**Background**

A supplier of surveying equipment sells complete mapping systems to survey firms and public agencies. Their crews need to map large sites where there is no runway. The supplier wants an electric fixed-wing survey drone that takes off and lands vertically and cruises on its wing. It will be sold with the supplier's camera and batteries, and repaired in the supplier's own workshop. About 120 are needed a year. It is a mid-priced product: cost matters, but not ahead of safe flight.

**Goals**

- Two hours on the wing per charge, surveying at about 22 m/s.
- Carry a downward-looking payload of up to 1.3 kg.
- Let a crew change the camera in the field within five minutes.
- Set up from its case with hand tools only.
- A short circuit in one drive must not cut the supply to the others or to the flight controls.

**Constraints**

- Take-off mass below 25 kg, the limit of the class in which most customers are licensed.
- Span no more than 3.6 m. Packed, no piece longer than 1,650 mm.
- Bear a 4 g pull-up at full mass.
- Land by itself at up to 0.6 m/s, sometimes drifting sideways, on mown grass up to 40 mm high.
- Dry weather, full sun, air up to 35 °C.
- Standard camera: 396 g, body 100 x 66 x 52 mm, lens 62 mm across and 40 mm long, four M3 threads on 60 x 44 mm, 12 V.
- Batteries: the supplier's existing pack, 205 x 68 x 92 mm, 2.6 kg, 22.2 V, 22 Ah. The number per aircraft is open.

Processes and suppliers are open.

## Design

**What the brief asks of the airframe**

1. **Energy: two packs.** One pack holds 22.2 x 22 = 488 Wh. Two hours at an expected 400 W take 800 Wh, so I need two. In series they give 44.4 V and 977 Wh.

2. **Mass: size for 19 kg.** The budget is 17.4 kg with the standard camera. I estimate 18.6 kg as built, and the full payload adds 0.9 kg. The sums below take 19 kg; the last 0.5 kg adds 3% to the loads, which the 4 g check takes in.

3. **Landing: about 480 N a leg.** At 0.6 m/s, 19 kg brings 3.4 J. Two legs of about 69 N/mm each take it at √(3,420 x 69) = 486 N.

**Hovering and cruising want different propellers**

4. **Four lift rotors and a separate pusher.** A pure multirotor would need about 2.5 kW for two hours, or 5 kWh. Tilting the lift rotors saves a motor, but their 200 mm pitch needs 22 / 0.2 x 60 = 6,600 rpm merely to keep up with the air, against about 4,300 rpm in hover. The pusher's 280 mm pitch needs 4,700 rpm. The price is about 1.7 kg of motors, propellers and controllers that idle in cruise.

5. **Lift drives.** Each 584 mm rotor carries 47 N in hover. At 8.4 m/s through the disc and 70% efficiency that is 560 W, or 1.2 N m at 4,300 rpm; the motor is rated at 1.4 N m. Full thrust is 85 N and at 5,800 rpm needs 2.3 N m of the 2.4 available, which a bench run must confirm. Four rotors give 340 N against a weight of 186 N. On their booms they lean 2° outward to help yaw.

6. **Pusher.** Cruise takes about 0.65 N m at 5,000 rpm, against 1.2 N m rated. The motor, controller and tray draw out of the tail together.

**A wing that also carries the rotors**

7. **Area and span.** 0.76 m² on a 3,200 mm span stalls near 17.5 m/s at 19 kg (lift coefficient 1.3), so 22 m/s leaves a quarter in hand, or a fifth at full payload and 35 °C.

8. **Two joiner tubes.** At 4 g half the lift, 373 N, acts 0.71 m out: 265 N m. The 25 x 21 carbon joiner has a section modulus of 770 mm³ and sees 344 MPa, ignoring the relief from the wing's own weight. A 12 mm rear tube fixes the wing's angle. Outboard of the boom, two 8 x 2 carbon caps see about 216 MPa.

9. **One metal rib per wing.** One rear rotor alone at full thrust twists the wing with 85 x 0.56 = 48 N m. A milled aluminium rib hands this to a 30 mm carbon sleeve wound at 45°, and the wing turns less than 1°. The boom hangs from this rib on two posts, 166 mm apart.

10. **Arms.** A 22 x 18 carbon tube overhangs its saddle by 400 mm: 85 x 400 / 577 = 59 MPa. The tube is bonded and cross-pinned at both ends.

**Packing and the tail**

11. **Split the fuselage behind the wing.** In one piece, from probe to pusher nut, it would be 1.9 m long. With the tail cone off, the longest piece is 1,467 mm. Six M4 screws in bonded metal bushes and a latch close the joint.

12. **Tail on the cone, not on the booms.** Booms long enough to carry it would measure about 1.7 m and need joints of their own. Two panels stand at 10.5° on a pylon. A fin below serves as the rear foot, with a replaceable skid.

**Skins, frames and the landing path**

13. **Formed polycarbonate skins on a cut skeleton.** Moulded carbon sandwich would be lighter and stiffer, but each shell takes hours of laying up. At 120 a year, forming tools should pay back. Spruce stringers part the 1 mm wing skins into narrow strips, because bare sheet would buckle.

14. **Two longerons join the heavy loads.** Legs, packs, wing sleeves and camera deck all meet in two 2 mm laminate plates. The packs lie ahead of the wing to balance the tail.

15. **Spring legs of 8 mm 7075 aluminium.** At 480 N and a 132 mm lever they see 480 x 132 / 299 = 212 MPa. They yield near 1,100 N.

**Power, cooling and control**

16. **A fuse for each motor.** One board joins the packs and feeds every motor through its own 60 A fuse. The five fuses share a feed through a pull-out link on the nose: a plug of the packs' kind with its poles bridged. Five fused converters supply avionics, servos and camera.

17. **Controllers in moving air.** Each lift controller loses about 19 W in hover. Its finned sink, at an estimated 2.2 K/W, reaches 77 °C on a 35 °C day. Two scoops cool the pusher's controller.

18. **Servos.** At 30 m/s an aileron needs about 551 x 0.0285 x 0.05 x 0.4 = 0.31 N m at its hinge. The linkage brings that to 0.2 N m at the servo, which is rated at 0.5 N m.

19. **Camera on a tray.** The tray hangs on a damped plate. Four belly screws and two tray screws release it downward; two posts catch the plate if a damper tears.

**Making**

- Shells, covers and skins (23): vacuum-formed polycarbonate; the fuselage, cone and arm halves have draft at their seams.
- Frames, longerons, decks, ribs: laser-cut laminate or plywood, located by slots and tabs.
- Saddles, boom ribs, motor mounts, heat sinks: milled 6061.
- Tips, fairings, fin, pylon, collar, post frame: printed ASA; small inlets and servo frames: printed resin.
- Stringers and control surfaces: sawn spruce and cedar.
- Bought: carbon tubes and strips, motors, propellers, controllers, servos, latches, plugs, avionics.

**Assembly and service**

1. Build each wing and tail panel round its ribs, close the skins, then fit surface and servo.
2. Bond the tubes into each saddle and the motor mounts onto the tubes; add shells, controllers and motors.
3. Close the tail cone round its frames, slide in the pusher drive, then add post, fin, pylon and panels.
4. Slot the fuselage skeleton together, bond it into the lower shell and close the upper one. Fit legs, avionics and camera.
5. Join tail, wings and booms. Leads run through plugs at every field joint, with slack loops in the wing for the booms and in the cone for the pusher.
6. Strap in the packs, fit the propellers, and push in the link last.

Servos come out on their covers, the avionics through the rear hatch.

**Check against the brief**

- Two hours at 22 m/s: to be tested, and missed for now at full payload, where a shortfall is likely. Cruise plus two minutes of hover takes 883 of 977 Wh. 400 W also assumes a lift-to-drag ratio near 16, with four stopped rotors in the stream. Two more packs would take it past 24 kg and the lift motors past their rated torque in hover, so I ask the buyer what shorter time will do at full payload.
- Payload 1.3 kg: hover thrust suffices, 340 N against 191 N; the damped mount is to be tested.
- Standard camera and packs: met; the tray is drilled for 60 x 44 mm, and the bay of 206 x 150 mm takes both packs.
- Camera change in five minutes: to be tested; six screws.
- Hand tools: met, with hex keys and a spanner.
- Short in one drive: separate fuses are fitted; that the supply holds while one clears is to be tested. One rotor lost in hover leaves a diagonal pair's 170 N against 191 N, so more rotors or a parachute must be settled with the buyer.
- Below 25 kg: met, about 19.5 kg.
- Span: met, 3,200 of 3,600 mm. Packed length: met, 1,467 of 1,650 mm.
- 4 g: joiner and caps aren't shown to hold. At 1.5 times the load and 19.5 kg they see 530 and 333 MPa, which their suppliers must warrant. Wing and tail skins of 0.9 mm would have an estimated margin of only 1.25 with the sun on them. Aircraft practice asks for 1.5, so they are 1 mm: buckling strength goes with thickness squared, 1.25 x (1 / 0.9)² = 1.54. That costs about 0.2 kg. It clears 1.5 by only 3%, on an estimate, and the 0.5 kg beyond 19 takes most of that. So a proof load is due, and must reach 1.5 x 4 = 6 g on warm skins of the thinnest wall that forming gives. At 19.5 kg any wall under 1 mm falls short, so thicker sheet or closer stringers must come first.
- Landing at 0.6 m/s: legs hold, with half the load sideways too: 480 x (132 + 190 / 2) / 299 = 364 MPa, against about 500 at yield. A drifting touch on one leg first is to be worked out; fin and skid in a sideways drift, and landing by itself, are to be tested.
- Grass of 40 mm: met when standing. A pusher blade stopped upright clears the ground by about 50 mm, so the pusher must be off at touchdown.
- 35 °C and sun: to be tested. The controllers must be rated above 77 °C and the polycarbonate UV-stabilised, which the parts list doesn't say yet.
- Cost: not costed; parts, tools and hours are to be priced.

Trade-offs I accept: formed skins and metal legs cost mass. Still open is yaw: the shallow tail and small fin give little stiffness, so the fin's area must be worked out before flight proves it. The arming button only blocks the drives, and the packs' plugs lie under the hatch. So the board's common feed to the motors runs through the pull-out link on the nose, reached from ahead, to be out whenever hands are near the blades, even at the arming button; the autopilot stays on. Whoever fits it last still reaches in 515 - 584 / 2 = 223 mm from the front blades' circles, so the autopilot must still be set to start the motors only by radio, once everyone has stepped back. A link that shook loose would stop every motor, so its grip is to be tested in vibration. It also stands about 20 mm out of the nose, which costs a little drag.

The model below has only the two packs, and so no cure for the shortfall at full payload. The forming tools wait for the buyer's answer, which may change the wing.

design.py (build123d, millimetres) builds the pieces and their assembly, and ends with product, the parts list, where each made piece names the folder of its shop programs. Its other words: bodies: what moves as one, the first standing still; joins: how the copies of a body hold; joints: a tree, each at 0 in the pose drawn; loops: pins that close a linkage; cables: drawn only; order: each copy with the way it comes from, and how far; show: about six seconds of the product at work; carries: the load of its use; yearly: how many are made in a year; spec: the ratings, loads, sizes and flows of such a product; drives: what moves each axis; tools: tool points with their payload; balances: it walks, flies, swims or balances. Part 1 of 5:

FILE: design.py
"""Fixed-wing VTOL survey aircraft: four lift rotors under two booms, a pusher, ailerons and a V-tail."""
import math
from bisect import bisect
from collections import namedtuple
from functools import cache

from build123d import *

# x forward, y to the left wing, z up; x = 0 lies midway between the lift rotors.

LEFT, RIGHT, UPPER, LOWER, FRONT, REAR = 1, -1, 1, -1, 1, -1
SIDES = (LEFT, RIGHT)
BOND, SEAM = 0.12, 0.18  # glue lines; the wider one lies between the trimmed edges of two shells
WALL_SPREAD = 0.08  # what a formed wall may be thicker under a screw head or a latch; twice that in the shallow belly cover
SLOT_PLAY = 0.2  # tabs and half laps
PLATE, PLY = 2, 3
DRAFT, SKIRT = 1.5, 8  # of the formed shells at their seam; how far their tools go on below it
CLEAR = {2: 2.4, 3: 3.4, 4: 4.5, 5: 5.5}
PITCH = {2: 0.4, 3: 0.5, 4: 0.7, 5: 0.8, 6: 1, 8: 1.25}
COUNTERSUNK = {4: (8.96, 2.48), 5: (11.2, 3.1)}  # heads of ISO 10642
TAPPING_PILOT, INSERT_HOLE, INSERT_LENGTH = 1.7, 4, 4

# ---- Fuselage, about its datum: the line from the nose to the pusher, which is also its seam
DATUM = Pos(0, 0, 257) * Rot(0, 1.05, 0)
NOSE_X, SHELL_FRONT, TAIL_JOINT, CONE_END = 660, 646, -700, -1105
SHELL_WALL, COVER_WALL, COVER_GAP = 1.15, 1.05, 0.05
# x, half width, depth below the datum, height above it, fullness
FUSELAGE = [(-1125, 35, 35, 35, 2), (-1000, 28, 36, 38, 2.2), (-860, 25, 38, 45, 2.3), (-700, 28, 42, 58, 2.3), (-500, 45, 53, 79, 2.25),
            (-300, 72, 71, 106, 2.25), (-100, 101, 84, 133, 2.25), (100, 125, 85, 150, 2.25), (270, 136, 82, 146, 2.25), (400, 131, 78, 127, 2.25),
            (500, 109, 64, 98, 2.25), (580, 70, 42, 59, 2.2), (625, 35, 26, 30, 2.1), (SHELL_FRONT, 16, 16, 16, 2), (NOSE_X, 0, 0, 0, 2)]
Cover = namedtuple("Cover", "face at length screws")  # at: the plane of its rim; each screw's x, and its angle round the fuselage
HATCH = Cover(UPPER, Pos(130, 0, 99) * Rot(0, 9, 0), 432, [(185, 65), (185, 115)])  # the covers lap over the shell
REAR_HATCH = Cover(UPPER, Pos(-430, 0, 44) * Rot(0, -8.5, 0), 245, [(-408, 90), (-206, 90)])  # over the autopilot
BELLY = Cover(LOWER, Pos(-150, 0, -52), 312, [(x, angle) for x, off in ((-105, 38), (125, 30)) for angle in (-90 + off, -90 - off)])
HATCH_OPENING = [(200, -84), (440, -84), (510, -62), (510, 62), (440, 84), (200, 84)]
REAR_OPENING = [(-396, -40), (-218, -56), (-218, 56), (-396, 40)]
BELLY_OPENING = (-132, 146, 54)  # from, to, half width
OPENING_RADIUS = 14
SEAM_STRIP, STRIP_ROOM = (14, 0.5), 1.3  # laps the seam inside and guides the upper shell; what the frames leave free for it
STRIP_RUNS = {"Fuselage strip": (-673, 625), "Front cone strip": (-915, -744), "Rear cone strip": (-1095, -951)}

# ---- Wing and tail panels: x from the trailing edge, y from the root joint, z from the chord plane
Panel = namedtuple("Panel", "root tip span thickness camber flap_chord flap_from servo_y cable_share stringer ribs")
WING = Panel(305, 175, 1322, 0.135, 0.025, 50, 738, 790, 0.37, (3, 5), (0, 115, 230, 540, 734, 860, 1090, 1313))  # aileron, servo and ribs
TAIL = Panel(258, 120, 403, 0.10, 0, 42, 20, 158, 0.43, (3, 4), (0, 70, 135, 215, 300, 394))  # ruddervator and ribs
SKIN_WALL, EDGE_HALF = 1, 0.55
WING_EDGE_X, WING_ROOT_Y, WING_Z, WING_DIHEDRAL = -180, 165, 311, 0.5
TAIL_AT, TAIL_ROOT_Y, TAIL_DIHEDRAL = Pos(-1058, 0, 338), 32, 10.5
# Upturned tips: y, z, roll, trailing edge, chord, share of the panel's thickness
WING_TIP = [(0, 0, 0, 0, 175, 1), (30, 3, 13, -1, 169, 0.95), (58, 13, 26, -4, 158, 0.85), (83, 28, 34, -9, 136, 0.78), (102, 42, 38, -15, 104, 0.75), (113, 50, 38, -18, 58, 0.75)]
TAIL_TIP = [(0, 0, 0, 0, 120, 1), (16, 3, 20, -3, 114, 0.95), (32, 12, 36, -9, 94, 0.9), (45, 24, 42, -15, 54, 0.9)]
TIP_SPIGOT, PRINT_WALL = 6, 1.3
# Root fairing: distance in from the joint, trailing edge, chord, share of the thickness
ROOT_FAIRING = [(0, 0, 305, 1), (30, 0, 308, 1), (60, -4, 320, 1.08), (100, -18, 346, 1.3)]
# Tail pylon, about the tail's origin: x, half width, bottom, top, widest line, fullness below and above
PYLON = [(14, 3, -34, 1, -16, 3, 3), (50, 13, -36, 5, -14, 3, 3), (120, 19, -38, 12, -12, 3, 3), (200, 21, -38, 16, -10, 3, 3),
         (260, 19, -38, 16, -10, 3, 2.6), (298, 12, -36, 9, -14, 3, 2.3), (314, 4, -30, -8, -19, 2.5, 2)]
PYLON_HEM = [(40, -27), (75, -28.7), (150, -30.5), (205, -30.5), (240, -29.3), (260, -27.3), (280, -23.9), (296, -19), (306, -16)]  # x, z of its blunted lower edge
# Ventral fin, which is the rear foot: height, trailing edge, chord, thickness
FIN = [(250, -1006, 230, 17), (190, -1022, 184, 15), (100, -1049, 125, 13), (45, -1067, 94, 12), (14, -1074, 68, 11), (0, -1066, 38, 9)]
FIN_WALL = 2.1
FIN_HEM = [(-795, 232.2), (-820, 233.4), (-860, 235.2), (-910, 236.7), (-960, 238.1), (-990, 239.5)]  # x, z of its blunted upper edge
SKID, SKID_X, SKID_PROUD, SKID_SCREW_Z = (30, 20, 3), -1045, 1.5, 13  # a wearing plate in a slot of the foot, on one screw

# ---- Booms: x from the rotors' centre, z from the wing's chord plane; each arm along its own tube
BOOM_Y, ARM_Z, ARM_DROOP, ARM_LEAN = 350, -18.3, 4.5, 2
ARM_ROOT, MOTOR_X, POD_TIP, ARM_WALL = 170, 536, 637, 1
ARM = [(160, 16, 14, 14, 2.2), (250, 14.5, 12.1, 12.1, 2), (380, 14.5, 12.1, 12.1, 2), (430, 17, 14.5, 13, 2), (462, 28, 21.5, 15.5, 2.1),
       (497, 40, 27, 18.5, 2.2), (536, 46, 29, 19.5, 2.2), (575, 42, 26, 17.5, 2.2), (612, 28, 17, 11.5, 2.1), (POD_TIP, 0, 0, 0, 2)]
BOOM_FAIRING = [(x, half, -45.6, *rest) for x, half, *rest in ((-176, 16, 0.5, -30, 2.3, 5), (-140, 16.5, 2, -29, 2.4, 6), (-40, 16.5, 2, -29, 2.4, 6), (60, 16.5, 2, -29, 2.4, 6),
                                                               (95, 16.5, -1, -29, 2.4, 4.5), (132, 16.5, -13, -29, 2.4, 3.8), (176, 15.7, -18.5, -32, 2.2, 2.2))]
MOUNT_DROP = 10.7  # the motor's face below the tube's axis

# ---- Motors and propellers
Motor = namedtuple("Motor", "bell stator stack bolt_circle")
LIFT, PUSHER = Motor(72, 62, 15, 32), Motor(62, 52, 25, 30)
MOTOR_FOOT, MOTOR_BASE, STACK_Z, BELL_TOP, PROP_BOSS, PROP_CIRCLE = 46, 5, 10, 6, (30, 9), 20
Propeller = namedtuple("Propeller", "diameter pitch chord thickness hub hub_height bore")
LIFT_PROP, PUSHER_PROP = Propeller(584, 200, 60, 0.09, 36, 11, 8), Propeller(457, 280, 40, 0.14, 36, 16, 8)
BLADE = [(0.04, 0.45), (0.14, 0.62), (0.3, 1), (0.55, 0.88), (0.8, 0.6), (0.95, 0.36), (1, 0.16)]  # share of the radius, of the chord
ROTORS = {"front left": (LEFT, FRONT, -1, 5), "front right": (RIGHT, FRONT, 1, -10), "rear left": (LEFT, REAR, 1, 0), "rear right": (RIGHT, REAR, -1, 3)}  # side, end, hand, parked angle
PUSHER_HAND, PUSHER_PARKED = -1, 30  # it turns the way that tightens its nut

# ---- Legs, about the datum
LEG_X, LEG_TOP, LEG_THICK, LEG_TAB, LEG_RADIUS, LEG_ANGLE = 263, -56, 8, (14, 66), 78, 68
LEG_LENGTH, LEG_RAKE, LEG_WIDTH, LEG_FOOT = 149.7, 36, 28, 20
LEG_SCREWS, LEG_BEAM, LEG_SLOT = (24, 56), (34, 8), (80, 109)
BEAM_EAR, BEAM_TENON, BEAM_TENONS, KEEL_Z = (80, 14), 14, (-31, 31), -64  # two tenons through each longeron take the legs' pitching moment

# ---- Fittings on the fuselage: x, and the angle round it from the left side (90 is the top)
TAIL_SCREWS = [(-714, angle) for angle in (60, 120, -40, -68, -112, -140)]  # four below, where a landing pulls
FIREWALL_SCREWS = [(CONE_END + 5, angle) for angle in (45, 135, -45, -135)]
ANTENNA_SPOT, BUTTON_SPOT, RANGEFINDER_SPOT = (-200, -169), (-250, 18), (-70, -90)
INLET_SPOT, SCOOP_SPOT, VENT_SPOT, GRILLE_SPOT = (-5, -4), (-953, 34), (-550, 14), (-933, 4)
INLET, SCOOP, VENT, GRILLE = (60, 44, 9), (100, 20, 8), (62, 30, 7), (34, 22, 3)  # length, height; rise or corner
GRILLE_THICK, ANTENNA_LEAN, SMA_THREAD = 2.4, 24, (6.35, 0.706)  # 1/4-36
INLET_HOLES, VENT_HOLES, GRILLE_HOLES = [(-16, -11, 14), (-32, -10, 12)], [(x, 14, 15) for x in (-568, -550, -532)], [(x, 9, 7) for x in (-942, -933, -924)]
SCOOP_HOLES = [(x, SCOOP_SPOT[1], 9) for x in (-988, -999, -1010)]  # ram air for the pusher's controller; it leaves through the firewall and the motor
BONDED_NUT, NUT_BODY, NUT_FLANGE, NUT_SAG, HATCH_NUT_SAG = (11, 5), 7, 1.5, 0.28, 0.2  # a flat flange lies so far under the curved shell
RECEIVER_X, RECEIVER, STALK_D, STALK_TOP, STALK_SPIGOT = -121, (70, 11), 32, 147, 16
STALK_BORE, STALK_FLOOR = 29, 3
NUT_SPOTS = HATCH.screws + REAR_HATCH.screws + BELLY.screws
PROBE_D, PROBE_REACH, NOSE_SPIGOT = 5, 730, (28, 4)

# ---- Inside the fuselage
NOSE_FRAME, FRONT_FRAME, REAR_FRAME, TAIL_FRAME = 500, 172, -165, -420
LONGERON_Y, HALF_LAP_Z, TAB = 76, {NOSE_FRAME: -20, FRONT_FRAME: 16, REAR_FRAME: 16}, 20
KEEL = [(-70, -54), (-52, KEEL_Z), (-20, KEEL_Z), (-16, -54)]  # under a tenon of the leg beam, from the legs' middle
LONGERON = [(-178, -38), (-100, -54), *[(LEG_X + x, z) for x, z in KEEL], *[(LEG_X - x, z) for x, z in KEEL[::-1]], (450, -54), (512, -38), (512, 15), (230, 15), (90, 88), (-60, 88), (-140, 77), (-178, 55)]
LONGERON_WINDOWS = [(-85, -6, 110, 52), (40, -6, 100, 52), (132, -6, 50, 52), (-50, 62, 60, 26), (262, -15, 70, 30), (355, -15, 80, 30), (455, -15, 50, 30)]
# The rear longerons stand square to the skin beside the rear opening; its edges then buckle at 2.7 times a drifting landing on the skid
RAIL, RAIL_LAP, RAIL_SPOTS = (16, 3), 7.5, {TAIL_FRAME: 39, REAR_FRAME: 46}  # depth and thickness; depth of the half laps; the angle at each frame
RAIL_RUNOUTS, RAIL_TIP = (50, 25), 5  # how far they taper on behind the tail frame and ahead of the rear frame, and to what depth
FLOOR_Z, FLOOR_TABS, DECK_Z, DECK_TABS, RECEIVER_PLATE_Z = -48, (200, 263, 330, 425), 36, (-130, 0, 130), 69
BATTERY, BATTERY_X, STRAPS, STRAP, STOP_HEIGHT = (205, 68, 92), 307, (252, 362), (20, 1.5), 34
STRAP_RAIL = (0, 15)  # the bar over a longeron's windows, round which the straps loop
PACK_LEAD_HOLE = 5.6  # in the board, for 8 AWG
PACK_PLUG, PACK_PLUG_X, PACK_POLES, PACK_PIN = (29, 25.4, 12.6), 305, 13, (8, 12)  # one half of a QS8-S pair, which lies on its pack between the straps
PLUG_PAD = (66, 34)  # foam between the pair and the cells
LINK_AT, LINK_BLOCK = (590, 42), (20, 33, 18)  # x and z where the motors' pull-out link meets its socket; the block's length, width and depth below that
BOARD, BOARD_RADIUS, BOARD_X, BOARD_HOLES, BOARD_STANDOFF = (82, 144, 2.4), 3, 456, (72, 134), 10
BOARD_PLUGS = {"right pack": (-33, -15), "left pack": (-33, 15), "link feed": (0, -15), "link return": (0, 15), "front left": (-22, 54), "rear left": (-22, 65.5), "front right": (-22, -54), "rear right": (-22, -65.5), "tail": (-22, -42.5),
               "avionics": (37, 50), "reserve": (37, 25), "left servo": (37, 5), "right servo": (37, -5), "tail servos": (37, -25), "camera": (37, -50)}
SHELF_Z, SHELF_ENDS, SHELF_TENONS = 22, (48, 72), (45, 68)  # its top; half widths at the tail frame and at the rear frame
AUTOPILOT, RADIO, PAD, AVIONICS_X, AUTOPILOT_Y, RADIO_Y = (95, 45, 32), (70, 30, 16), 2, -305, 15, -27
SOCKET_COLUMNS, SOCKET_ROWS = (-39, -27, 27, 39), (-14, 0, 14)
CAMERA, CAMERA_X, LENS, CAMERA_HOLES, LENS_OPENING = (100, 66, 52), 70, (62, 40), (60, 44), 82
CAMERA_PLATE, DAMPER_HOLES, DAMPER_NECK, DAMPER_HEIGHT = (132, 98), (112, 78), 7, 16
CAMERA_TRAY, TRAY_SCREWS, DECK_WINDOW_X = (84, 98), 42, -70  # the tray stays on its camera, and comes off downward after two screws
CATCH_POSTS, CATCH_LENGTH, CATCH_HOLE, CATCH_WASHER = (-58, 58), 22, 8.5, (12, 1)  # they hold the camera if a damper tears
COLLAR, COLLAR_BORE, LOCATING_PINS, PIN_LENGTH, TAIL_PLUG_TURN = (-728, -674), (36, 62, 6), (47, -33), 20, 90
# A drifting landing puts at most 490 N on one of the cone's screws, and its bush 14 MPa into the skin and the sleeve
CONE_SLEEVE, CONE_BUSH, COLLAR_INSERT = 2.4, (10, 3.6, 4.1), (5, 6)  # wall; outside, length and bore; hole and length
SPIGOT_INSET = SHELL_WALL + CONE_SLEEVE + 2 * BOND
FIREWALL, FIREWALL_SLOT, FIREWALL_THREAD, TAIL_CABLE_X = 8, (24, 16, 8), 8, -930  # a slot's radius, length and width
BUSH_WALL, BUSH_FLANGE = 1, 1.5
TRAY, TRAY_ESC, TRAY_PLUG = (125, 40, 1.5), 53, 110  # length, width, thickness; places ahead of the firewall
TRAY_BEND, TRAY_SIDES, TRAY_FLANGES = 1.5, (6, 119, 9), ((32, 17), (13, 17))  # inside radius; from, to and depth; width and depth at the firewall and at the tip
GUIDE_PIN, GUIDE_NOSE, GUIDE_Z = (8.2, 15), (4.5, 5), -11  # the tray's tip rests on this pin, which squeezes its grommet
RUBBER_GROMMET_HOLE, RUBBER_GROMMET_T, RUBBER_GROMMET_BORE, RUBBER_GROMMET_SKIN = 12, 3, 8, 0  # the hole and the panel that it fits; its open bore
RUBBER_GROMMET_OD, RUBBER_GROMMET_F, RUBBER_GROMMET_H = 16, 2, 7  # its flanges, and its height over all
CONE_FRAMES, FRAME_RIM = (-800, -968), 7  # under both ends of the fin and the pylon
POST_X, TAIL_POST, POST_ENDS, POST_FRAME = -890, (10, 6), (-104, 72), (20, 3)  # a tube from the fin through the cone into the pylon; its frame's length and wall

# ---- Inside the wing and tail
SPAR_SHARE, CAP = 0.6, (8, 2)  # shares of the chord count from the trailing edge
# Stringers part the skins into strips under 40 wide where they are flat. A pull of 4 g and 25 K of sun together put 5.2 MPa into the wing's; wing and tail bear 1.54 times that
Stringers = namedtuple("Stringers", "panel start length upper lower")
STRINGERS = {"A": Stringers(WING, 11, 331, (0.135, 0.215, 0.32, 0.42, 0.51, 0.81), (0.11, 0.215, 0.32, 0.42, 0.51, 0.665, 0.795)),
             "B": Stringers(WING, 357, 954, (0.32, 0.42, 0.51, 0.73), (0.72,)), "C": Stringers(WING, 357, 376, (0.135, 0.215, 0.82), (0.11, 0.215, 0.82)),
             "D": Stringers(WING, 357, 417, (), (0.32, 0.42, 0.51)), "E": Stringers(WING, 840, 472, (), (0.42,)), "F": Stringers(WING, 119, 223, (0.66,), ()),
             "G": Stringers(TAIL, 4, 391, (0.5, 0.63, 0.76), (0.7,)), "H": Stringers(TAIL, 4, 209, (0.35,), ()),
             "J": Stringers(TAIL, 4, 139, (), (0.35, 0.5, 0.6)), "K": Stringers(TAIL, 208, 185, (), (0.53,))}
NOSE_TAPE, NOSE_LAP = 0.3, 0.16  # it laps the seam inside the leading edge, over this root of the share of chord
Joiner = namedtuple("Joiner", "x z d wall sleeve")
MAIN_JOINER, REAR_JOINER, SLEEVE_LENGTH = Joiner(205, 8.5, 25, 2, 28), Joiner(75, 7.4, 12, 1, 14), 329
MAIN_LENGTH, REAR_LENGTH, JOINER_PLAY, LEAD_IN = 987, 1017, 0.1, 0.6  # all sleeves of a joint are bonded on one jig's two mandrels, 130 +-0.02 apart
ROOT_RIB, SPAR_TENON = 6, 16  # the boom rib and the tenon in the root rib hand the wing's moment to the joiner
# The wing's main sleeve is wound at 45 degrees (G 25 GPa) and sits on a spigot of the boom rib: 3000 N m/rad, so that one rotor alone at full thrust twists the wing 0.9 degrees
TORQUE_TUBE, RIB_SPIGOT, SPIGOT_LEAD = (30, 343), (24.8, 19, 15), 0.5  # outside and length; outside, bore and length
# The rear post's moment crosses the spar in the boom rib: their half lap lies low, and the rib's slot ends in a round-ended relief, whose roof bears on the web
BOOM_LAP_DROP, LAP_RELIEF = 4, (12, 7)  # below the web's middle; length and height
PLUG_X, PLUG_Z, PLUG_RECESS, NUT_PLATE = 130, 8, (55, 14.5), (58, 19, 4)
PLUG_FLANGE, PLUG_SCREWS, PLUG_FACES, FLOAT_BUSH = (53, 12.5, 1), 47, 6.2, (5.6, 0.6)  # D-sub shell B, IEC 60807
PLUG_BACK, PLUG_CUTOUT, PLUG_FLOAT = (41.3, 10.7), (44.3, 13), 0.45  # its rear shell, the standard's cut-out for mounting from the front, and the room round the shell in its nut plate
PLUG_SEATS = PLUG_FACES + 2 * PLUG_FLANGE[2]
LATCH_X, LATCH_SCREWS, KEEPER_SCREWS, LATCH_SETBACK, WING_SETBACK = 230, (10.5, 46), (-13, -21), 36, 4
TAIL_RODS, TAIL_ROD_D, TAIL_ROD_BORE, ROD_SOCKET, LOCK_Y, LOCK_Z, LOCK_SCREW = ((190, 76), (56, 306)), 8, 5, 29, -12, 11, 16  # each rod's x and its reach into the panel
HINGE_GAP, HINGE_BEVEL, TAPE = 0.8, 33, (0.25, 6.5)
SERVO, SERVO_NOSE, SERVO_SHOULDER, SERVO_ARM = (30, 35, 10), 8, 4, 16
SERVO_COVER, SERVO_COVER_AT, COVER_SCREWS, SERVO_SCREWS = (54, 1), (5, 17), 45, [(x, y) for x in (-5, 19) for y in (16, 35)]
PUSHROD, HORN_HOLE, HORN_TANGS, LINK_PIN = 48, (6, -9), (-4, -11), 2
ESC, ESC_SINK, ESC_SCREWS = (70, 30, 13), (54, 26, 7), 62  # the pusher's 12S controller: its case with its capacitors, its heat sink, and its two M3 holes
LEAD_SLOT, LEAD_SLOT_X, LEAD_SLOT_Y = (19.5, 9.5), {FRONT: 100, REAR: 125}, BOOM_Y + 11  # between two stringers; a boom plug passes each

# ---- Inside the booms
TUBE_D, TUBE_BORE, TUBE_STARTS = 22, 18, {FRONT: 92, REAR: 104}  # unidirectional, 110 GPa: an arm bends 0.6 degrees at full thrust
SOCKET_D, SOCKET_MOUTH, TUBE_GAP = 22.225, 23.2, 0.5  # a 7/8 inch reamer leaves the glue line
ARM_PIN, PIN_HOLE, PIN_SETBACK = (3, 26), 3.1, 15  # a cross pin near each end of a tube locks it and sets the rotor's lean
SADDLE_X, SADDLE_WIDTH, SADDLE_BOTTOM, SADDLE_TOP, SADDLE_ROUND = (-150, 135), 28, -43, -19, 12
SADDLE_POCKET, POCKET_WIDTH, POCKET_FLOOR = (-93, 82), 23, -35
SADDLE_LUGS = [(SADDLE_X[0], SADDLE_POCKET[0], SADDLE_WIDTH, -14), (SADDLE_POCKET[1], 118, 20, -12.5), (118, SADDLE_X[1], 20, -15.5)]  # over the sockets: from, to, width, top
BOOM_POSTS, POST_D, BOOM_RIB = ((26, -10, 20), (-140, -1, 6)), 10, 12  # each post's x, its top, and the seat above it
BOOM_WASHER, BOOM_SCREWS, WIRE_WAY = (12, 4), (45, 20), 12
MOUNT_X, MOUNT_HEIGHT, MOUNT_SOCKET, MOUNT_BORE = (-72, -34), 28.5, 29, 18
# The motor hangs under a channel, which full thrust and 2 N m at the hub stress to 21 MPa
CHANNEL, CHANNEL_FLOOR, CHANNEL_WALL, CHANNEL_RADIUS = (30, 40, 17), 5, 2.5, 8  # its front end, width and height
CHANNEL_FLARE, CHANNEL_FORK = (-46, -30), (16, 16)  # where it widens from the socket; x and width of the notch for the controller's leads
MOTOR_OPENING, ACCESS_HOLE, POWER_PLUG, BOOM_PLUG_X = 77, 9, (28, 16, 9), {FRONT: -56, REAR: -9}
LIFT_ESC, LIFT_ESC_X, LIFT_ESC_SCREWS = (32, 48, 13), 47.75, 34  # a 12S controller in the pod's nose, and its two M3 holes
SINK, SINK_BASE, SINK_SCREWS, SINK_ROOM = [(20, 24), (64, 24), (80, 15)], 2.5, (25, 13.5), 1.5  # half its plan; what the pod's opening leaves round it
SINK_FIN, SINK_PITCH, SINK_HEIGHTS = (38, 1.5), 4.5, (12, 12, 12, 12, 12, 12, 12, 11, 10, 9)  # the first fin's x and its thickness; the tips follow the pod's keel

ON_BASE, HANGING = (Align.CENTER, Align.CENTER, Align.MIN), (Align.CENTER, Align.CENTER, Align.MAX)


# ================================================================ Smooth bodies

def sin(degrees):
    return math.sin(math.radians(degrees))


def cos(degrees):
    return math.cos(math.radians(degrees))


def tan(degrees):
    return math.tan(math.radians(degrees))


def steps(start, end, count):
    return [start + (end - start) * k / count for k in range(count + 1)]


def block(x0, x1, y0, y1, z0, z1):
    return Solid.make_box(abs(x1 - x0), abs(y1 - y0), abs(z1 - z0), Plane((min(x0, x1), min(y0, y1), min(z0, z1))))


def rod(d, start, end):
    start, end = Vector(start), Vector(end)
    return Solid.make_cylinder(d / 2, (end - start).length, Plane(start, z_dir=end - start))


def handed(shape, side):
    return shape if side == LEFT else shape.mirror(Plane.XZ)


def faired(rows, x):
    """The row at x on a fair curve through the rows. A last row of no width is a round tip."""
    tip = rows[-1][0] if rows[-1][1] == 0 else None
    run = (lambda v: -math.sqrt(tip - v)) if tip else (lambda v: v)
    knots = [run(row[0]) for row in rows]
    k = min(max(bisect(knots, run(x)) - 1, 0), len(rows) - 2)
    span = knots[k + 1] - knots[k]
    t = (run(x) - knots[k]) / span

    def slope(j, column):
        rates = [((rows[i + 1][column] - rows[i][column]) / (knots[i + 1] - knots[i]), knots[i + 1] - knots[i]) for i in (j - 1, j) if 0 <= i < len(rows) - 1]
        (p, a), (q, b) = rates[0], rates[-1]
        return (p * b + q * a) / (a + b) if p * q else 0

    return [(1 + 2 * t) * (1 - t) ** 2 * rows[k][c] + t * t * (3 - 2 * t) * rows[k + 1][c] + span * t * (1 - t) * ((1 - t) * slope(k, c) - t * slope(k + 1, c)) for c in range(1, len(rows[0]))]


def girth(rows, x, inset):
    """Half width, depth, height and fullness at x, on a surface that lies inset under the skin."""
    here, behind, ahead = faired(rows, x), faired(rows, x - 0.05), faired(rows, x + 0.05)
    return [size - inset * math.hypot(1, (a - b) / 0.1) for size, b, a in zip(here[:3], behind, ahead)] + [here[3]]


def arch(x, half, rise, fullness, base=0.0, draft=DRAFT):
    """Half a section at x, from +y over the crown to -y; it leaves its base with draft."""
    points = []
    for angle in steps(0, 180, 16):
        reach = (abs(cos(angle)) ** fullness + abs(sin(angle)) ** fullness) ** (-1 / fullness)
        across, up = reach * cos(angle), reach * sin(angle)
        points.append(Vector(x, across * (half - tan(draft) * abs(rise) * up), base + rise * up))
    ways = [Vector(0, -tan(draft) * abs(rise), way * rise) * (math.pi / 16) for way in (1, -1)]
    return Edge.make_spline(points, ways, parameters=list(range(17)), scale=False)


def stations(rows, start, end, count):
    """Closer together toward the tip and at both ends, where a loft would ripple."""
    tip = rows[-1][0]
    far, near = math.sqrt(tip - start), math.sqrt(tip - end)
    return [tip - (far + (near - far) * (t - 0.06 * sin(360 * t))) ** 2 for t in steps(0, 1, count)]


def closed(edge, *corners):
    points = [edge @ 1, *map(Vector, corners), edge @ 0]
    return Wire([edge, *(Edge.make_line(a, b) for a, b in zip(points, points[1:]))])


def half_body(rows, face, start, end, inset=0.0, skirt=False, count=40):
    """The upper or lower half of a body. With a skirt it is the room inside a shell, and the tool that forms it."""
    sections = []
    for x in stations(rows, start, end, count):
        half, depth, height, fullness = girth(rows, x, inset)
        past = 0.2 * skirt
        crown = arch(x, half, face * ((height if face == UPPER else depth) + past), fullness, -face * past)
        sections.append(closed(crown, *[(x, way * (half + SKIRT * tan(5)), -face * SKIRT) for way in (-1, 1) if skirt]))
    return Solid.make_loft(sections)


def hull_section(x, inset):
    half, depth, height, fullness = girth(FUSELAGE, x, inset)
    return Wire([arch(x, half, height, fullness), arch(x, half, -depth, fullness)])


def hull(start, end, inset=0.0):
    """A length of the whole fuselage as a solid; a negative inset grows it."""
    return Solid.make_loft([hull_section(x, inset) for x in steps(start, end, max(4, round((end - start) / 30)))])


def fairing_body(rows, inset=0.0, trim=0.0):
    sections = []
    for x in steps(rows[0][0] + trim, rows[-1][0] - trim, 28):
        half, bottom, top, widest, below, above = faired(rows, x)
        sections.append(Wire([arch(x, half - inset, top - inset - widest, above, widest, 0), arch(x, half - inset, bottom + inset - widest, below, widest, 0)]))
    return Solid.make_loft(sections)


def chord_at(panel, y):
    return panel.root + (panel.tip - panel.root) * y / panel.span


def foil_point(panel, chord, q, inset=0.0):
    """x and z on a four-digit aerofoil. q is the root of the share of chord behind the nose; it is negative on the lower face."""
    def point(q):
        f = q * q
        half = 5 * panel.thickness * chord * (0.2969 * abs(q) - 0.126 * f - 0.3516 * f ** 2 + 0.2843 * f ** 3 - 0.1036 * f ** 4) + EDGE_HALF * f
        return Vector(chord * (1 - f), 0, 4 * panel.camber * chord * f * (1 - f) + (half if q > 0 else -half))
    way = (point(q + 1e-5) - point(q - 1e-5)).normalized()
    return point(q) + Vector(-way.Z, 0, way.X) * inset


def foil_edge(panel, chord, start, end, inset=0.0, y=0.0):
    count = round(16 * abs(end - start))
    at = lambda q: foil_point(panel, chord, q, inset) + Vector(0, y, 0)
    ways = [(at(q + 1e-3) - at(q - 1e-3)) * (500 * (end - start) / count) for q in (start, end)]
    return Edge.make_spline([at(q) for q in steps(start, end, count)], ways, parameters=list(range(count + 1)), scale=False)


def foil(panel, chord, inset=0.0, cut=0.0, y=0.0):
    """A whole section, cut square at that distance from the trailing edge."""
    reach = math.sqrt(1 - cut / chord)
    return closed(foil_edge(panel, chord, reach, -reach, inset, y))


def hollow(panel, chord, wall, cut):
    """The room inside a printed section; it stops short of the nose and of the trailing edge."""
    reach = math.sqrt(1 - cut / chord)
    upper, lower = foil_edge(panel, chord, reach, 0.22, wall), foil_edge(panel, chord, -0.22, -reach, wall)
    return Wire([upper, Edge.make_line(upper @ 1, lower @ 0), lower, Edge.make_line(lower @ 1, upper @ 0)])


def section(panel, chord, wall, cut):
    return hollow(panel, chord, wall, cut) if wall else foil(panel, chord)


def skin_z(panel, x, y, face, inset=0.0):
    chord = chord_at(panel, y)
    q = face * math.sqrt(1 - x / chord)
    outer, inner = foil_point(panel, chord, q), foil_point(panel, chord, q, 1)
    return outer.Z + inset / (inner.Z - outer.Z)


def panel_body(panel, start, end, inset=0.0, cut=0.0):
    return Solid.make_loft([foil(panel, chord_at(panel, y), inset, cut, y) for y in (start, end)], ruled=True)


def tip_body(panel, rows, inset=0.0, cut=0.0):
    return Solid.make_loft([section(panel._replace(thickness=panel.thickness * share), chord, inset, cut * chord).moved(Location((edge, y, z), (roll, 0, 0))) for y, z, roll, edge, chord, share in rows])


def root_fairing_body(inset=0.0, cut=0.0):
    return Solid.make_loft([foil(WING._replace(thickness=WING.thickness * share), chord, inset, cut).moved(Location((edge, -inward, 0))) for inward, edge, chord, share in ROOT_FAIRING])


def fin_body(rows, inset=0.0, cut=0.0):
    return Solid.make_loft([section(TAIL._replace(thickness=thick / chord), chord, inset, cut * chord).moved(Location((edge, 0, z), (90, 0, 0))) for z, edge, chord, thick in rows])


# ================================================================ Where the links stand

def wing_at(side):
    return Pos(WING_EDGE_X, side * WING_ROOT_Y, WING_Z) * Rot(side * WING_DIHEDRAL, 0, 0)


def stub_at(side):
    return Rot(side * TAIL_DIHEDRAL, 0, 0) * Pos(0, side * TAIL_ROOT_Y, 0)


def tail_at(side):
    return TAIL_AT * stub_at(side)


def boom_at(side):
    return wing_at(side) * Pos(-WING_EDGE_X, side * BOOM_Y, 0)


def tube_at(end):
    return Rot(0, 0, 90 - 90 * end) * Pos(0, 0, ARM_Z) * Rot(0, ARM_DROOP, 0)


def arm_at(side, end):
    """The arms are pinned with a roll, so that each rotor leans outward and helps to yaw."""
    return boom_at(side) * tube_at(end) * Rot(-side * end * ARM_LEAN, 0, 0)


MOUNT_IN_ARM = Pos(MOTOR_X, 0, 0) * Rot(0, -ARM_DROOP, 0) * Pos(0, 0, -MOUNT_DROP)
PUSHER_AT = DATUM * Pos(CONE_END, 0, 0) * Rot(0, -90, 0)


def motor_at(side, end):
    return arm_at(side, end) * MOUNT_IN_ARM * Rot(180, 0, 0)


def rotor_at(side, end, hand, parked):
    return motor_at(side, end) * Rot(0, 0, 90 - parked)


def bell_height(motor):
    return STACK_Z + motor.stack + BELL_TOP


def prop_seat(motor):
    return bell_height(motor) + PROP_BOSS[1]


# ================================================================ Propellers and legs

def make_propeller(prop, hand):
    """Seat on z = 0; it blows toward +z. hand 1 turns clockwise seen from +z."""
    sections = []
    for share, width in BLADE:
        r, chord = share * prop.diameter / 2, width * prop.chord
        twist = math.degrees(math.atan(prop.pitch / (2 * math.pi * r))) * min(1, (share / 0.28) ** 2)
        thick = max(prop.thickness * chord * (1.3 - 0.7 * share), (prop.hub_height - 2) * (1 - 2.6 * (share - 0.04)), 1)
        setting = Plane((r, 0, prop.hub_height / 2), (0, -cos(twist), -sin(twist)), (0, sin(twist), -cos(twist)))
        sections.append(foil(WING._replace(thickness=thick / chord, camber=min(0.03, share / 10)), chord).moved(setting.location * Pos(-0.55 * chord, 0, 0)))
    blade = Solid.make_loft(sections)
    with BuildPart() as propeller:
        Cylinder(prop.hub / 2, prop.hub_height, align=ON_BASE)
        with PolarLocations(0, 2):
            add(blade)
        Hole(prop.bore / 2, 50)
        if prop is LIFT_PROP:
            with PolarLocations(PROP_CIRCLE / 2, 4):
                Hole(CLEAR[3] / 2, 50)
    return handed(propeller.part, hand)


def leg_blade():
    """The straight part of a leg: x across it, y from the end of the bend to the foot."""
    with BuildSketch() as blade:
        Polygon((-LEG_WIDTH / 2, 0), (LEG_WIDTH / 2, 0), (LEG_RAKE + LEG_FOOT / 2, LEG_LENGTH), (LEG_RAKE - LEG_FOOT / 2, LEG_LENGTH), align=None)
        fillet(blade.vertices().group_by(Axis.Y)[-1], 7)
    return blade.sketch


def make_leg(side):
    bend = Axis((0, LEG_TAB[1], -LEG_THICK - LEG_RADIUS), (-1, 0, 0))
    with BuildPart() as leg:
        with Locations((0, LEG_TAB[0], 0)):
            Box(LEG_WIDTH, LEG_TAB[1] - LEG_TAB[0], LEG_THICK, align=(Align.CENTER, Align.MIN, Align.MAX))
        revolve(leg.faces().sort_by(Axis.Y)[-1], bend, LEG_ANGLE)
        extrude(leg_blade().moved(Location((0, LEG_TAB[1], -LEG_THICK))).rotate(bend, LEG_ANGLE), LEG_THICK)
        with Locations(*[(0, y) for y in LEG_SCREWS]):
            Hole(5 / 2, 20)  # tapped M5
    return handed(leg.part, side)


# ================================================================ Fuselage shells and what sits on them

def on_hull(x, angle, out=0.0):
    """A place on the fuselage's skin: z points out of it, x forward."""
    def point(x, angle):
        half, depth, height, fullness = girth(FUSELAGE, x, 0)
        return Vector(arch(x, half, height if angle > 0 else -depth, fullness).geom_adaptor().Value(abs(angle) * 16 / 180))
    along = point(x + 0.5, angle) - point(x - 0.5, angle)
    normal = (point(x, angle + 0.2) - point(x, angle - 0.2)).cross(along)
    return Plane(point(x, angle), along, normal).location * Pos(0, 0, out)


def both_sides(holes):
    return [(x, a, d) for x, angle, d in holes for a in (angle, math.copysign(180, angle) - angle)]


def spot(place, *point):
    return (place * Pos(*point)).position


def way(place, *direction):
    return spot(place, *direction) - place.position


def joiner_centre(joiner):
    """Where a joiner's axis crosses the middle of the fuselage, about the datum."""
    return spot(DATUM.inverse(), WING_EDGE_X + joiner.x, 0, WING_Z + joiner.z)


def under_tail(cone):
    """The seat of the latch under the tail cone, or of its keeper under the fuselage; x points aft."""
    setback, screws = (LATCH_SETBACK, LATCH_SCREWS) if cone else (0, KEEPER_SCREWS)
    return on_hull(TAIL_JOINT - setback - sum(screws) / 2, -90, WALL_SPREAD) * Rot(0, 0, 180) * Pos(-sum(screws) / 2, 0, 0)


def shell_holes(face, cone):
    """Holes drilled from outside: the place where each enters (z points out), its diameter and its depth."""
    if cone:
        spots = [(*at, CONE_BUSH[0] + SLOT_PLAY) for at in TAIL_SCREWS] + [(*at, CLEAR[3]) for at in FIREWALL_SCREWS] + both_sides(GRILLE_HOLES + SCOOP_HOLES) + [(POST_X, 90 * face, TAIL_POST[0] + 0.5)]
    else:
        spots = [(*at, CLEAR[3]) for at in NUT_SPOTS] + both_sides(INLET_HOLES + VENT_HOLES) + [(*ANTENNA_SPOT, 6.5), (*BUTTON_SPOT, 7.2)]
    holes = [(on_hull(x, angle, 1), d, 7) for x, angle, d in spots if angle * face > 0]
    if face == LOWER:
        holes += [(under_tail(cone) * Pos(x, 0, 1), CLEAR[2], 5) for x in (LATCH_SCREWS if cone else KEEPER_SCREWS)]
    elif not cone:
        for joiner, d in ((MAIN_JOINER, MAIN_JOINER.sleeve + 0.5), (REAR_JOINER, REAR_JOINER.sleeve + 0.5), (Joiner(PLUG_X, PLUG_Z, 0, 0, 0), 22)):
            centre = joiner_centre(joiner)
            holes += [(Plane(centre + (0, side * 120, 0), z_dir=(0, side, 0)).location, d, 45) for side in SIDES]
    return holes


def shell_cutouts(face, cone):
    """Openings routed from above or below, in plan."""
    with BuildSketch() as plan:
        if cone:
            with Locations((TAIL_CABLE_X, 0)):
                Circle(WIRE_WAY / 2)
        elif face == UPPER:
            for opening in (HATCH_OPENING, REAR_OPENING):
                Polygon(*opening, align=None)
            fillet(plan.vertices(), OPENING_RADIUS)
            with Locations((RECEIVER_X, 0)):
                Circle(STALK_D / 2 + 0.15)
            with Locations((LINK_AT[0], 0)):
                RectangleRounded(PACK_PLUG[2] + 1, PACK_PLUG[1] + 1, 3)
        else:
            with Locations((sum(BELLY_OPENING[:2]) / 2, 0)):
                RectangleRounded(BELLY_OPENING[1] - BELLY_OPENING[0], 2 * BELLY_OPENING[2], OPENING_RADIUS)
            with Locations(*[(LEG_X, side * sum(LEG_SLOT) / 2) for side in SIDES]):
                RectangleRounded(LEG_WIDTH + 5, LEG_SLOT[1] - LEG_SLOT[0], 5.5)
    return [] if cone and face == LOWER else list(plan.faces())


def shell_ends(cone):
    return (CONE_END, TAIL_JOINT - SEAM) if cone else (TAIL_JOINT, SHELL_FRONT)


def shell_room(face, cone):
    start, end = shell_ends(cone)
    return half_body(FUSELAGE, face, start - 3, end + 3, SHELL_WALL, skirt=True, count=12 if cone else 40)


def through(faces):
    return [Solid.extrude(face.moved(Pos(0, 0, -200)), (0, 0, 400)) for face in faces]


def bores(holes):
    return [rod(d, place.position, spot(place, 0, 0, -depth)) for place, d, depth in holes]


def beyond_seam(face):
    """What is trimmed off a shell at its seam."""
    return block(-1200, 700, -200, 1400, face * SEAM / 2, -face * 2 * SKIRT)


def make_shell(face, cone=False):
    """A half of the fuselage or of its tail cone."""
    with BuildPart() as shell:
        add(half_body(FUSELAGE, face, *shell_ends(cone), count=12 if cone else 40))
        add(shell_room(face, cone), mode=Mode.SUBTRACT)
        add(beyond_seam(face), mode=Mode.SUBTRACT)
        add(through(shell_cutouts(face, cone)) + bores(shell_holes(face, cone)), mode=Mode.SUBTRACT)
    return shell.part


def make_seam_strip(start, end):
    """The left one; it is bonded into the lower shell and stands half its width above the seam."""
    def across(x, inset):
        half, depth, _, fullness = girth(FUSELAGE, x, inset)
        return [(x, (1 - (abs(z) / depth) ** fullness) ** (1 / fullness) * (half - tan(DRAFT) * abs(z)), z) for z in steps(-SEAM_STRIP[0] / 2, SEAM_STRIP[0] / 2, 4)]
    outer = SHELL_WALL + BOND
    with BuildPart() as strip:
        add(Solid.make_loft([Wire.make_polygon(across(x, outer) + across(x, outer + SEAM_STRIP[1])[::-1]) for x in stations(FUSELAGE, start, end, max(6, round((end - start) / 30)))]))
    return strip.part


def cover_body(cover, out):
    start = cover.at.position.X
    return half_body(FUSELAGE, cover.face, start - 25, start + cover.length + 25, -out, skirt=out == COVER_GAP, count=40 if cover is HATCH else 14).moved(cover.at.inverse())


def cover_holes(cover):
    return [(cover.at.inverse() * on_hull(*at, 2), CLEAR[3], 5) for at in cover.screws]


def belly_cutouts():
    with BuildSketch() as plan:
        with Locations((CAMERA_X - BELLY.at.position.X, 0)):
            Circle(LENS_OPENING / 2)
        with Locations((RANGEFINDER_SPOT[0] - BELLY.at.position.X, 0)):
            SlotCenterToCenter(13, 12)
    return list(plan.faces())


def make_cover(cover):
    with BuildPart() as shell:
        add(cover_body(cover, COVER_GAP + COVER_WALL))
        add(block(0, cover.length, -200, 200, 0, cover.face * 100), mode=Mode.INTERSECT)
        add(cover_body(cover, COVER_GAP), mode=Mode.SUBTRACT)
        add(bores(cover_holes(cover)) + (through(belly_cutouts()) if cover is BELLY else []), mode=Mode.SUBTRACT)
    return shell.part


def tongue_at():
    return on_hull(HATCH_OPENING[2][0], 90)


def make_hatch_tongue():
    """Bonded under the hatch."""
    with BuildPart() as tongue:
        with BuildSketch(Plane.XZ):
            Polygon((-24, -0.62), (-24, -3.6), (-4.5, -5), (9.6, -10.4), (11, -7), (-2.5, -1.6), (-3, -0.15), align=None)
        extrude(amount=6, both=True)
    return tongue.part


def make_link_block():
    """Bonded under the nose's skin, which so bears the pull on the link. The socket is glued into it; above the socket the link has room."""
    (x, z), (length, width, depth), (_, across, thick) = LINK_AT, LINK_BLOCK, PACK_PLUG
    with BuildPart() as seat:
        add(block(x - length / 2, x + length / 2, -width / 2, width / 2, z - depth, z + 30))
        add(hull(x - 25, x + 25, SHELL_WALL + BOND), mode=Mode.INTERSECT)
        add([block(x - thick / 2 - gap, x + thick / 2 + gap, -across / 2 - gap, across / 2 + gap, z + start, z + start + 30) for gap, start in ((BOND, -30), (0.5, 0))], mode=Mode.SUBTRACT)
    return seat.part


def make_bonded_nut():
    with BuildPart() as nut:
        Cylinder(BONDED_NUT[0] / 2, NUT_FLANGE, align=HANGING)
        Cylinder(NUT_BODY / 2, BONDED_NUT[1], align=HANGING)
        chamfer(nut.edges().filter_by(GeomType.CIRCLE).sort_by(Axis.Z)[0], 0.4)
        Hole(3 / 2, 10)  # tapped M3
    return nut.part


def skin_around(at, length):
    """The fuselage near a fitting, with its glue line, in the fitting's own coordinates."""
    return hull(at[0] - length, at[0] + length, -BOND).moved(on_hull(*at).inverse())


def make_inlet(side, at, size):
    """A scoop with its mouth forward."""
    length, height, rise = size
    scoop = lambda wall, past: Solid.make_loft([Wire([Edge.make_ellipse(height / 2 * share - wall, (rise + 4) * share - wall, Plane((x, 0, -4), (0, 1, 0), (1, 0, 0)))])
                                                for x, share in ((past, 1), (-length / 2, 0.85 if size is INLET else 0.95), (8 * past - length, 0.42 if size is INLET else 0.7))])
    with BuildPart() as inlet:
        add(scoop(0, 0))
        add(scoop(PRINT_WALL, 1), mode=Mode.SUBTRACT)
        add(block(-2 * length, 5, -height, height, -4.5, -20), mode=Mode.SUBTRACT)
        add(skin_around(at, length + 60), mode=Mode.SUBTRACT)
    return handed(inlet.part, side)


def make_grille(side, at, size):
    length, height, corner = size
    with BuildPart() as grille:
        with BuildSketch(Plane.XY.offset(-6)) as plan:
            Rectangle(length, height)
            chamfer(plan.vertices(), corner)
            with GridLocations(4.5, 0, int((length - 8) / 4.5), 1):
                Rectangle(1.8, height - corner - 5, mode=Mode.SUBTRACT)
        extrude(amount=9)
        add(hull(at[0] - length, at[0] + length, -GRILLE_THICK).moved(on_hull(*at).inverse()), mode=Mode.INTERSECT)
        add(skin_around(at, length + 5), mode=Mode.SUBTRACT)
    return handed(grille.part, side)


def nose_bush_profile():
    r, spigot, length = girth(FUSELAGE, SHELL_FRONT, 0)[0], NOSE_SPIGOT[0] / 2, NOSE_X - 2 - SHELL_FRONT
    return [(spigot - 0.5, -NOSE_SPIGOT[1]), (spigot, 0.5 - NOSE_SPIGOT[1]), (spigot, 0), (r, 0), (r, 0.3), (10.5, 7), (4.5, length)]


def make_nose_bush():
    profile = nose_bush_profile()
    with BuildPart() as bush:
        with BuildSketch(Plane.XZ):
            Polygon((0, profile[0][1]), *profile, (0, profile[-1][1]), align=None)
        revolve(axis=Axis.Z)
        Hole((PROBE_D + 0.1) / 2, 30)
    return bush.part


def stalk_profile():
    """Outside, from the spigot up to the flare that carries the receiver."""
    height, r = STALK_TOP - RECEIVER_PLATE_Z - PLATE, STALK_D / 2
    return [(STALK_SPIGOT / 2 - 0.5, -4), (STALK_SPIGOT / 2, -3.5), (STALK_SPIGOT / 2, 0), (r, 0), (r, height - 6), (r + 5, height - 1), (r + 5, height)]


def make_receiver_stalk():
    profile = stalk_profile()
    with BuildPart() as stalk:
        with BuildSketch(Plane.XZ):
            Polygon((WIRE_WAY / 2, -4), *profile, (STALK_BORE / 2, profile[-1][1]), (STALK_BORE / 2, STALK_FLOOR), (WIRE_WAY / 2, STALK_FLOOR), align=None)
        revolve(axis=Axis.Z)
    return stalk.part



def frame_outline(x, thickness=PLATE, inset=SHELL_WALL + BOND):
    """The inside of the fuselage at the smaller face of a frame that begins at x; flat, with y up."""
    smaller = min((x, x + thickness), key=lambda v: sum(girth(FUSELAGE, v, 0)[:3]))
    return Face(hull_section(smaller, inset)).moved(across_at(smaller).inverse())


def across_at(x):
    return Pos(x, 0, 0) * Plane.YZ.location


def seam_reliefs(x):
    """A flat on each side of a frame, for the seam strips."""
    half = girth(FUSELAGE, x, SHELL_WALL + BOND)[0] - STRIP_ROOM
    return [Face.make_rect(10, 200).moved(Pos(side * (half + 5), 0)) for side in SIDES]


def rail_seats():
    """Where the left rear longeron's outer edge crosses each of its frames."""
    return {x: on_hull(x + PLATE / 2, angle, -SHELL_WALL - BOND) for x, angle in RAIL_SPOTS.items()}


def rail_at():
    """Its middle plane: x runs forward from the tail frame, y points out of the skin."""
    rear, front = rail_seats().values()
    along = front.position - rear.position
    return Plane(rear.position, along, along.cross(way(rear, 0, 0, 1) + way(front, 0, 0, 1))).location


def lap_way():
    """Out of the half laps, in the plane of the frames."""
    return way(rail_at(), 0, 0, 1).cross(Vector(1, 0, 0)).normalized()


def rail_notches(x):
    seat, out = rail_seats()[x].position, lap_way()
    return [Face.make_rect(2 * RAIL_LAP + SLOT_PLAY, RAIL[1] + 2 * SLOT_PLAY).moved(Location((side * seat.Y, seat.Z), math.degrees(math.atan2(out.Z, side * out.Y)))) for side in SIDES]


def make_rear_longeron():
    (depth, thickness), (behind, ahead), back = RAIL, RAIL_RUNOUTS, rail_at().inverse()
    seats, out = [spot(back, x + PLATE / 2, seat.position.Y, seat.position.Z) for x, seat in rail_seats().items()], way(back, *lap_way())
    room, length = hull(TAIL_FRAME - behind - 20, REAR_FRAME + ahead + 20, SHELL_WALL + BOND).moved(back), seats[1].X
    with BuildPart() as rail:
        with BuildSketch():
            Polygon((-behind, 5), (-behind, -RAIL_TIP), (-8, -depth), (length + 8, -depth), (length + ahead, -RAIL_TIP), (length + ahead, 5), align=None)
            for z in (-thickness / 2, thickness / 2):
                add(room.split(Plane.XY.offset(z), Keep.TOP).faces().sort_by(Axis.Z)[0].moved(Pos(0, 0, -z)), mode=Mode.INTERSECT)
            with Locations(*[Location(seat - out * (RAIL_LAP + depth / 2), math.degrees(math.atan2(out.Y, out.X))) for seat in seats]):
                Rectangle(depth, PLATE + 2 * SLOT_PLAY, mode=Mode.SUBTRACT)
        extrude(amount=thickness / 2, both=True)
    return rail.part

def make_frame(x):
    half, depth, height, _ = girth(FUSELAGE, x, SHELL_WALL)
    with BuildPart() as frame:
        with BuildSketch():
            add(frame_outline(x))
            add(seam_reliefs(x + PLATE * (x == NOSE_FRAME)), mode=Mode.SUBTRACT)
            if x in (TAIL_FRAME, REAR_FRAME):
                with Locations((0, SHELF_Z - PLATE / 2)):
                    Rectangle(2 * SHELF_TENONS[x == REAR_FRAME] + SLOT_PLAY, PLATE + SLOT_PLAY, mode=Mode.SUBTRACT)
            if x in RAIL_SPOTS:
                add(rail_notches(x), mode=Mode.SUBTRACT)
            if x == TAIL_FRAME:
                with Locations((0, (height - depth) / 2)):
                    Ellipse(half - 14, (height + depth) / 2 - 14, mode=Mode.SUBTRACT)
            else:
                with Locations(*[(side * LONGERON_Y, HALF_LAP_Z[x] + SLOT_PLAY) for side in SIDES]):
                    Rectangle(PLATE + SLOT_PLAY, 120, align=(Align.CENTER, Align.MAX), mode=Mode.SUBTRACT)
            if x == NOSE_FRAME:
                with Locations((0, 32)):
                    Rectangle(300, 100, align=(Align.CENTER, Align.MIN), mode=Mode.SUBTRACT)
                with Locations((0, -18)):
                    RectangleRounded(110, 44, 14, mode=Mode.SUBTRACT)
            elif x != TAIL_FRAME:
                with Locations((0, (height - depth) / 2)):
                    RectangleRounded(120, height + depth - 36, 50, mode=Mode.SUBTRACT)
            if x == FRONT_FRAME:
                with Locations(*[(side * 100, 12) for side in SIDES]):
                    SlotOverall(80, 28, rotation=90, mode=Mode.SUBTRACT)
        extrude(amount=PLATE)
    return frame.part


def battery_stops():
    return [BATTERY_X - BATTERY[0] / 2 - 0.5 - PLATE, BATTERY_X + BATTERY[0] / 2 + 0.5]


def make_longeron():
    with BuildPart() as longeron:
        with BuildSketch():
            Polygon(*LONGERON, align=None)
            for x, z, length, height in LONGERON_WINDOWS:
                with Locations((x, z)):
                    RectangleRounded(length, height, 12, mode=Mode.SUBTRACT)
            with Locations(*[(x + PLATE / 2, z) for x, z in HALF_LAP_Z.items()]):
                Rectangle(PLATE + SLOT_PLAY, 150, align=(Align.CENTER, Align.MIN), mode=Mode.SUBTRACT)
            with Locations(*[(x, z + PLATE / 2) for xs, z in ((FLOOR_TABS, FLOOR_Z), (DECK_TABS, DECK_Z), ([RECEIVER_X], RECEIVER_PLATE_Z)) for x in xs]):
                Rectangle(TAB + SLOT_PLAY, PLATE + SLOT_PLAY, mode=Mode.SUBTRACT)
            with Locations(*[(x + PLATE / 2, FLOOR_Z + PLATE + STOP_HEIGHT / 2) for x in battery_stops()]):
                Rectangle(PLATE + SLOT_PLAY, TAB + SLOT_PLAY, mode=Mode.SUBTRACT)
            with Locations(*[(LEG_X + x, FLOOR_Z - LEG_BEAM[1] / 2) for x in BEAM_TENONS]):
                Rectangle(BEAM_TENON + SLOT_PLAY, LEG_BEAM[1] + SLOT_PLAY, mode=Mode.SUBTRACT)
            for joiner in (MAIN_JOINER, REAR_JOINER):
                with Locations((joiner_centre(joiner).X, joiner_centre(joiner).Z)):
                    Circle((joiner.sleeve + SLOT_PLAY) / 2, mode=Mode.SUBTRACT)
        extrude(amount=PLATE)
    return longeron.part


def deck_blank(start, end, tabs):
    """A plate between the longerons, with its tabs."""
    with BuildSketch() as blank:
        with Locations(((start + end) / 2, 0)):
            Rectangle(end - start, 2 * LONGERON_Y - PLATE - SLOT_PLAY)
        with Locations(*[(x, 0) for x in tabs]):
            Rectangle(TAB, 2 * LONGERON_Y + PLATE)
    return blank.sketch


def corners(x, size):
    return [(x + a * size[0] / 2, b * size[1] / 2) for a in SIDES for b in SIDES]


def leg_screws():
    return [(0, side * y) for side in SIDES for y in LEG_SCREWS]


def make_battery_floor():
    with BuildPart() as floor:
        with BuildSketch():
            add(deck_blank(FRONT_FRAME + PLATE + BOND, NOSE_FRAME - BOND, FLOOR_TABS))
            with Locations(*[(NOSE_FRAME, side * LONGERON_Y) for side in SIDES]):
                Rectangle(16, 16, rotation=45, mode=Mode.SUBTRACT)
            with Locations(*[(LEG_X + x, y) for x, y in leg_screws()]):
                Circle(6, mode=Mode.SUBTRACT)
            with Locations((BOARD_X, 0)):
                RectangleRounded(56, 44, 12, mode=Mode.SUBTRACT)
            with Locations(*corners(BOARD_X, BOARD_HOLES)):
                Circle(CLEAR[3] / 2, mode=Mode.SUBTRACT)
        extrude(amount=PLATE)
    return floor.part


def make_battery_stop():
    with BuildPart() as stop:
        with BuildSketch():
            add(deck_blank(BOND - STOP_HEIGHT / 2, STOP_HEIGHT / 2 - BOND, [0]))
            with GridLocations(0, 66, 1, 2):
                SlotOverall(50, 16, rotation=90, mode=Mode.SUBTRACT)
        extrude(amount=PLATE)
    return stop.part


def make_payload_deck():
    with BuildPart() as deck:
        with BuildSketch():
            add(deck_blank(REAR_FRAME + PLATE + 10, FRONT_FRAME - 22, DECK_TABS))
            with Locations((DECK_WINDOW_X, 0), (CAMERA_X, 0)):
                RectangleRounded(84, 116, 18, mode=Mode.SUBTRACT)
            with Locations(*[(CAMERA_X + x, 0) for x in CATCH_POSTS]):
                Circle(CLEAR[3] / 2, mode=Mode.SUBTRACT)
            with Locations(*corners(CAMERA_X, DAMPER_HOLES)):
                Circle(DAMPER_NECK / 2, mode=Mode.SUBTRACT)
        extrude(amount=PLATE)
    return deck.part


def make_receiver_plate():
    with BuildPart() as plate:
        with BuildSketch():
            add(deck_blank(-17, 17, [0]))
            Circle((STALK_SPIGOT + SLOT_PLAY) / 2, mode=Mode.SUBTRACT)
        extrude(amount=PLATE)
    return plate.part


def make_camera_plate():
    with BuildPart() as plate:
        with BuildSketch():
            RectangleRounded(*CAMERA_PLATE, 10)
            RectangleRounded(44, 60, 12, mode=Mode.SUBTRACT)
            with GridLocations(*DAMPER_HOLES, 2, 2):
                Circle(DAMPER_NECK / 2, mode=Mode.SUBTRACT)
            with GridLocations(*CAMERA_HOLES, 2, 2):  # the heads of the camera's screws find these, and locate its tray
                Circle(6.2 / 2, mode=Mode.SUBTRACT)
            with GridLocations(0, 2 * TRAY_SCREWS, 1, 2):
                Circle(CLEAR[3] / 2, mode=Mode.SUBTRACT)
            with Locations(*[(x, 0) for x in CATCH_POSTS]):
                Circle(CATCH_HOLE / 2, mode=Mode.SUBTRACT)
        extrude(amount=PLATE)
    return plate.part


def make_camera_tray():
    with BuildPart() as tray:
        with BuildSketch():
            RectangleRounded(*CAMERA_TRAY, 16)
            RectangleRounded(44, 60, 12, mode=Mode.SUBTRACT)
            with Locations(*corners(0, CAMERA_HOLES), *[(0, side * TRAY_SCREWS) for side in SIDES]):
                Circle(CLEAR[3] / 2, mode=Mode.SUBTRACT)
        extrude(amount=PLATE)
    return tray.part


def make_avionics_shelf():
    """Under the rear hatch, with a tenon in the frame at each end."""
    (rear, front), (rear_tenon, front_tenon) = SHELF_ENDS, SHELF_TENONS
    start, end = TAIL_FRAME + PLATE + BOND, REAR_FRAME - BOND
    side = [(TAIL_FRAME, rear_tenon), (start, rear_tenon), (start, rear), (end, front), (end, front_tenon), (REAR_FRAME + PLATE, front_tenon)]
    with BuildPart() as shelf:
        with BuildSketch():
            Polygon(*[(x, -y) for x, y in side], *side[::-1], align=None)
            for x, length, width in ((start + 32, 44, 68), (end - 42, 68, 100)):
                with Locations((x, 0)):
                    RectangleRounded(length, width, 12, mode=Mode.SUBTRACT)
        extrude(amount=PLATE)
    return shelf.part


def make_power_board():
    with BuildPart() as board:
        with BuildSketch():
            RectangleRounded(*BOARD[:2], BOARD_RADIUS)
            with GridLocations(*BOARD_HOLES, 2, 2):
                Circle(3.2 / 2, mode=Mode.SUBTRACT)
            with Locations(BOARD_PLUGS["left pack"], BOARD_PLUGS["right pack"]), GridLocations(0, PACK_POLES, 1, 2):
                Circle(PACK_LEAD_HOLE / 2, mode=Mode.SUBTRACT)
            with Locations(BOARD_PLUGS["link feed"], BOARD_PLUGS["link return"]):
                Circle(PACK_LEAD_HOLE / 2, mode=Mode.SUBTRACT)
        extrude(amount=BOARD[2])
    return board.part


def make_leg_beam():
    inside = 2 * LONGERON_Y - PLATE - SLOT_PLAY
    with BuildPart() as beam:
        with BuildSketch() as plan:
            Rectangle(LEG_BEAM[0], inside)
            with GridLocations(0, inside - BEAM_EAR[1], 1, 2):
                Rectangle(*BEAM_EAR)
            fillet(plan.vertices().filter_by(lambda v: abs(v.X) < BEAM_EAR[0] / 2 - 1 and abs(v.Y) < inside / 2 - 1), 8)
            with Locations(*[(x, side * LONGERON_Y) for x in BEAM_TENONS for side in SIDES]):
                Rectangle(BEAM_TENON, PLATE + 2)
        extrude(amount=-LEG_BEAM[1])
        with Locations(*leg_screws()):
            CounterSinkHole(CLEAR[5] / 2, 11.2 / 2, counter_sink_angle=90)
    return beam.part


def d_shape(length, height, radius):
    """The outline of a D-sub's shell; length is over its round corners."""
    with BuildSketch() as shape:
        Trapezoid(length + 2 * radius * (1 / tan(40) - 1), height, 80)
        fillet(shape.vertices(), radius)
    return shape.sketch


def plug_cutout():
    """For a D-sub shell of size B, screwed on from the front; the screws' holes open into it."""
    with BuildSketch() as cutout:
        add(d_shape(*PLUG_CUTOUT, 2.2))
        SlotCenterToCenter(PLUG_SCREWS, CLEAR[3])
    return cutout.sketch


def make_nut_plate():
    """Bonded behind a plug's wall and tapped for its two screws, so that the plug is changed from outside."""
    with BuildPart() as plate:
        with BuildSketch():
            RectangleRounded(*NUT_PLATE[:2], 5)
            add(d_shape(*[size + 2 * PLUG_FLOAT for size in PLUG_BACK], 3 + PLUG_FLOAT), mode=Mode.SUBTRACT)
        extrude(amount=NUT_PLATE[2])
        with GridLocations(PLUG_SCREWS, 0, 2, 1):
            Hole(3 / 2, NUT_PLATE[2])  # tapped M3
    return plate.part


def bulkhead_x(cone):
    return COLLAR[0] - PLATE - cone * (PLUG_SEATS + PLATE)
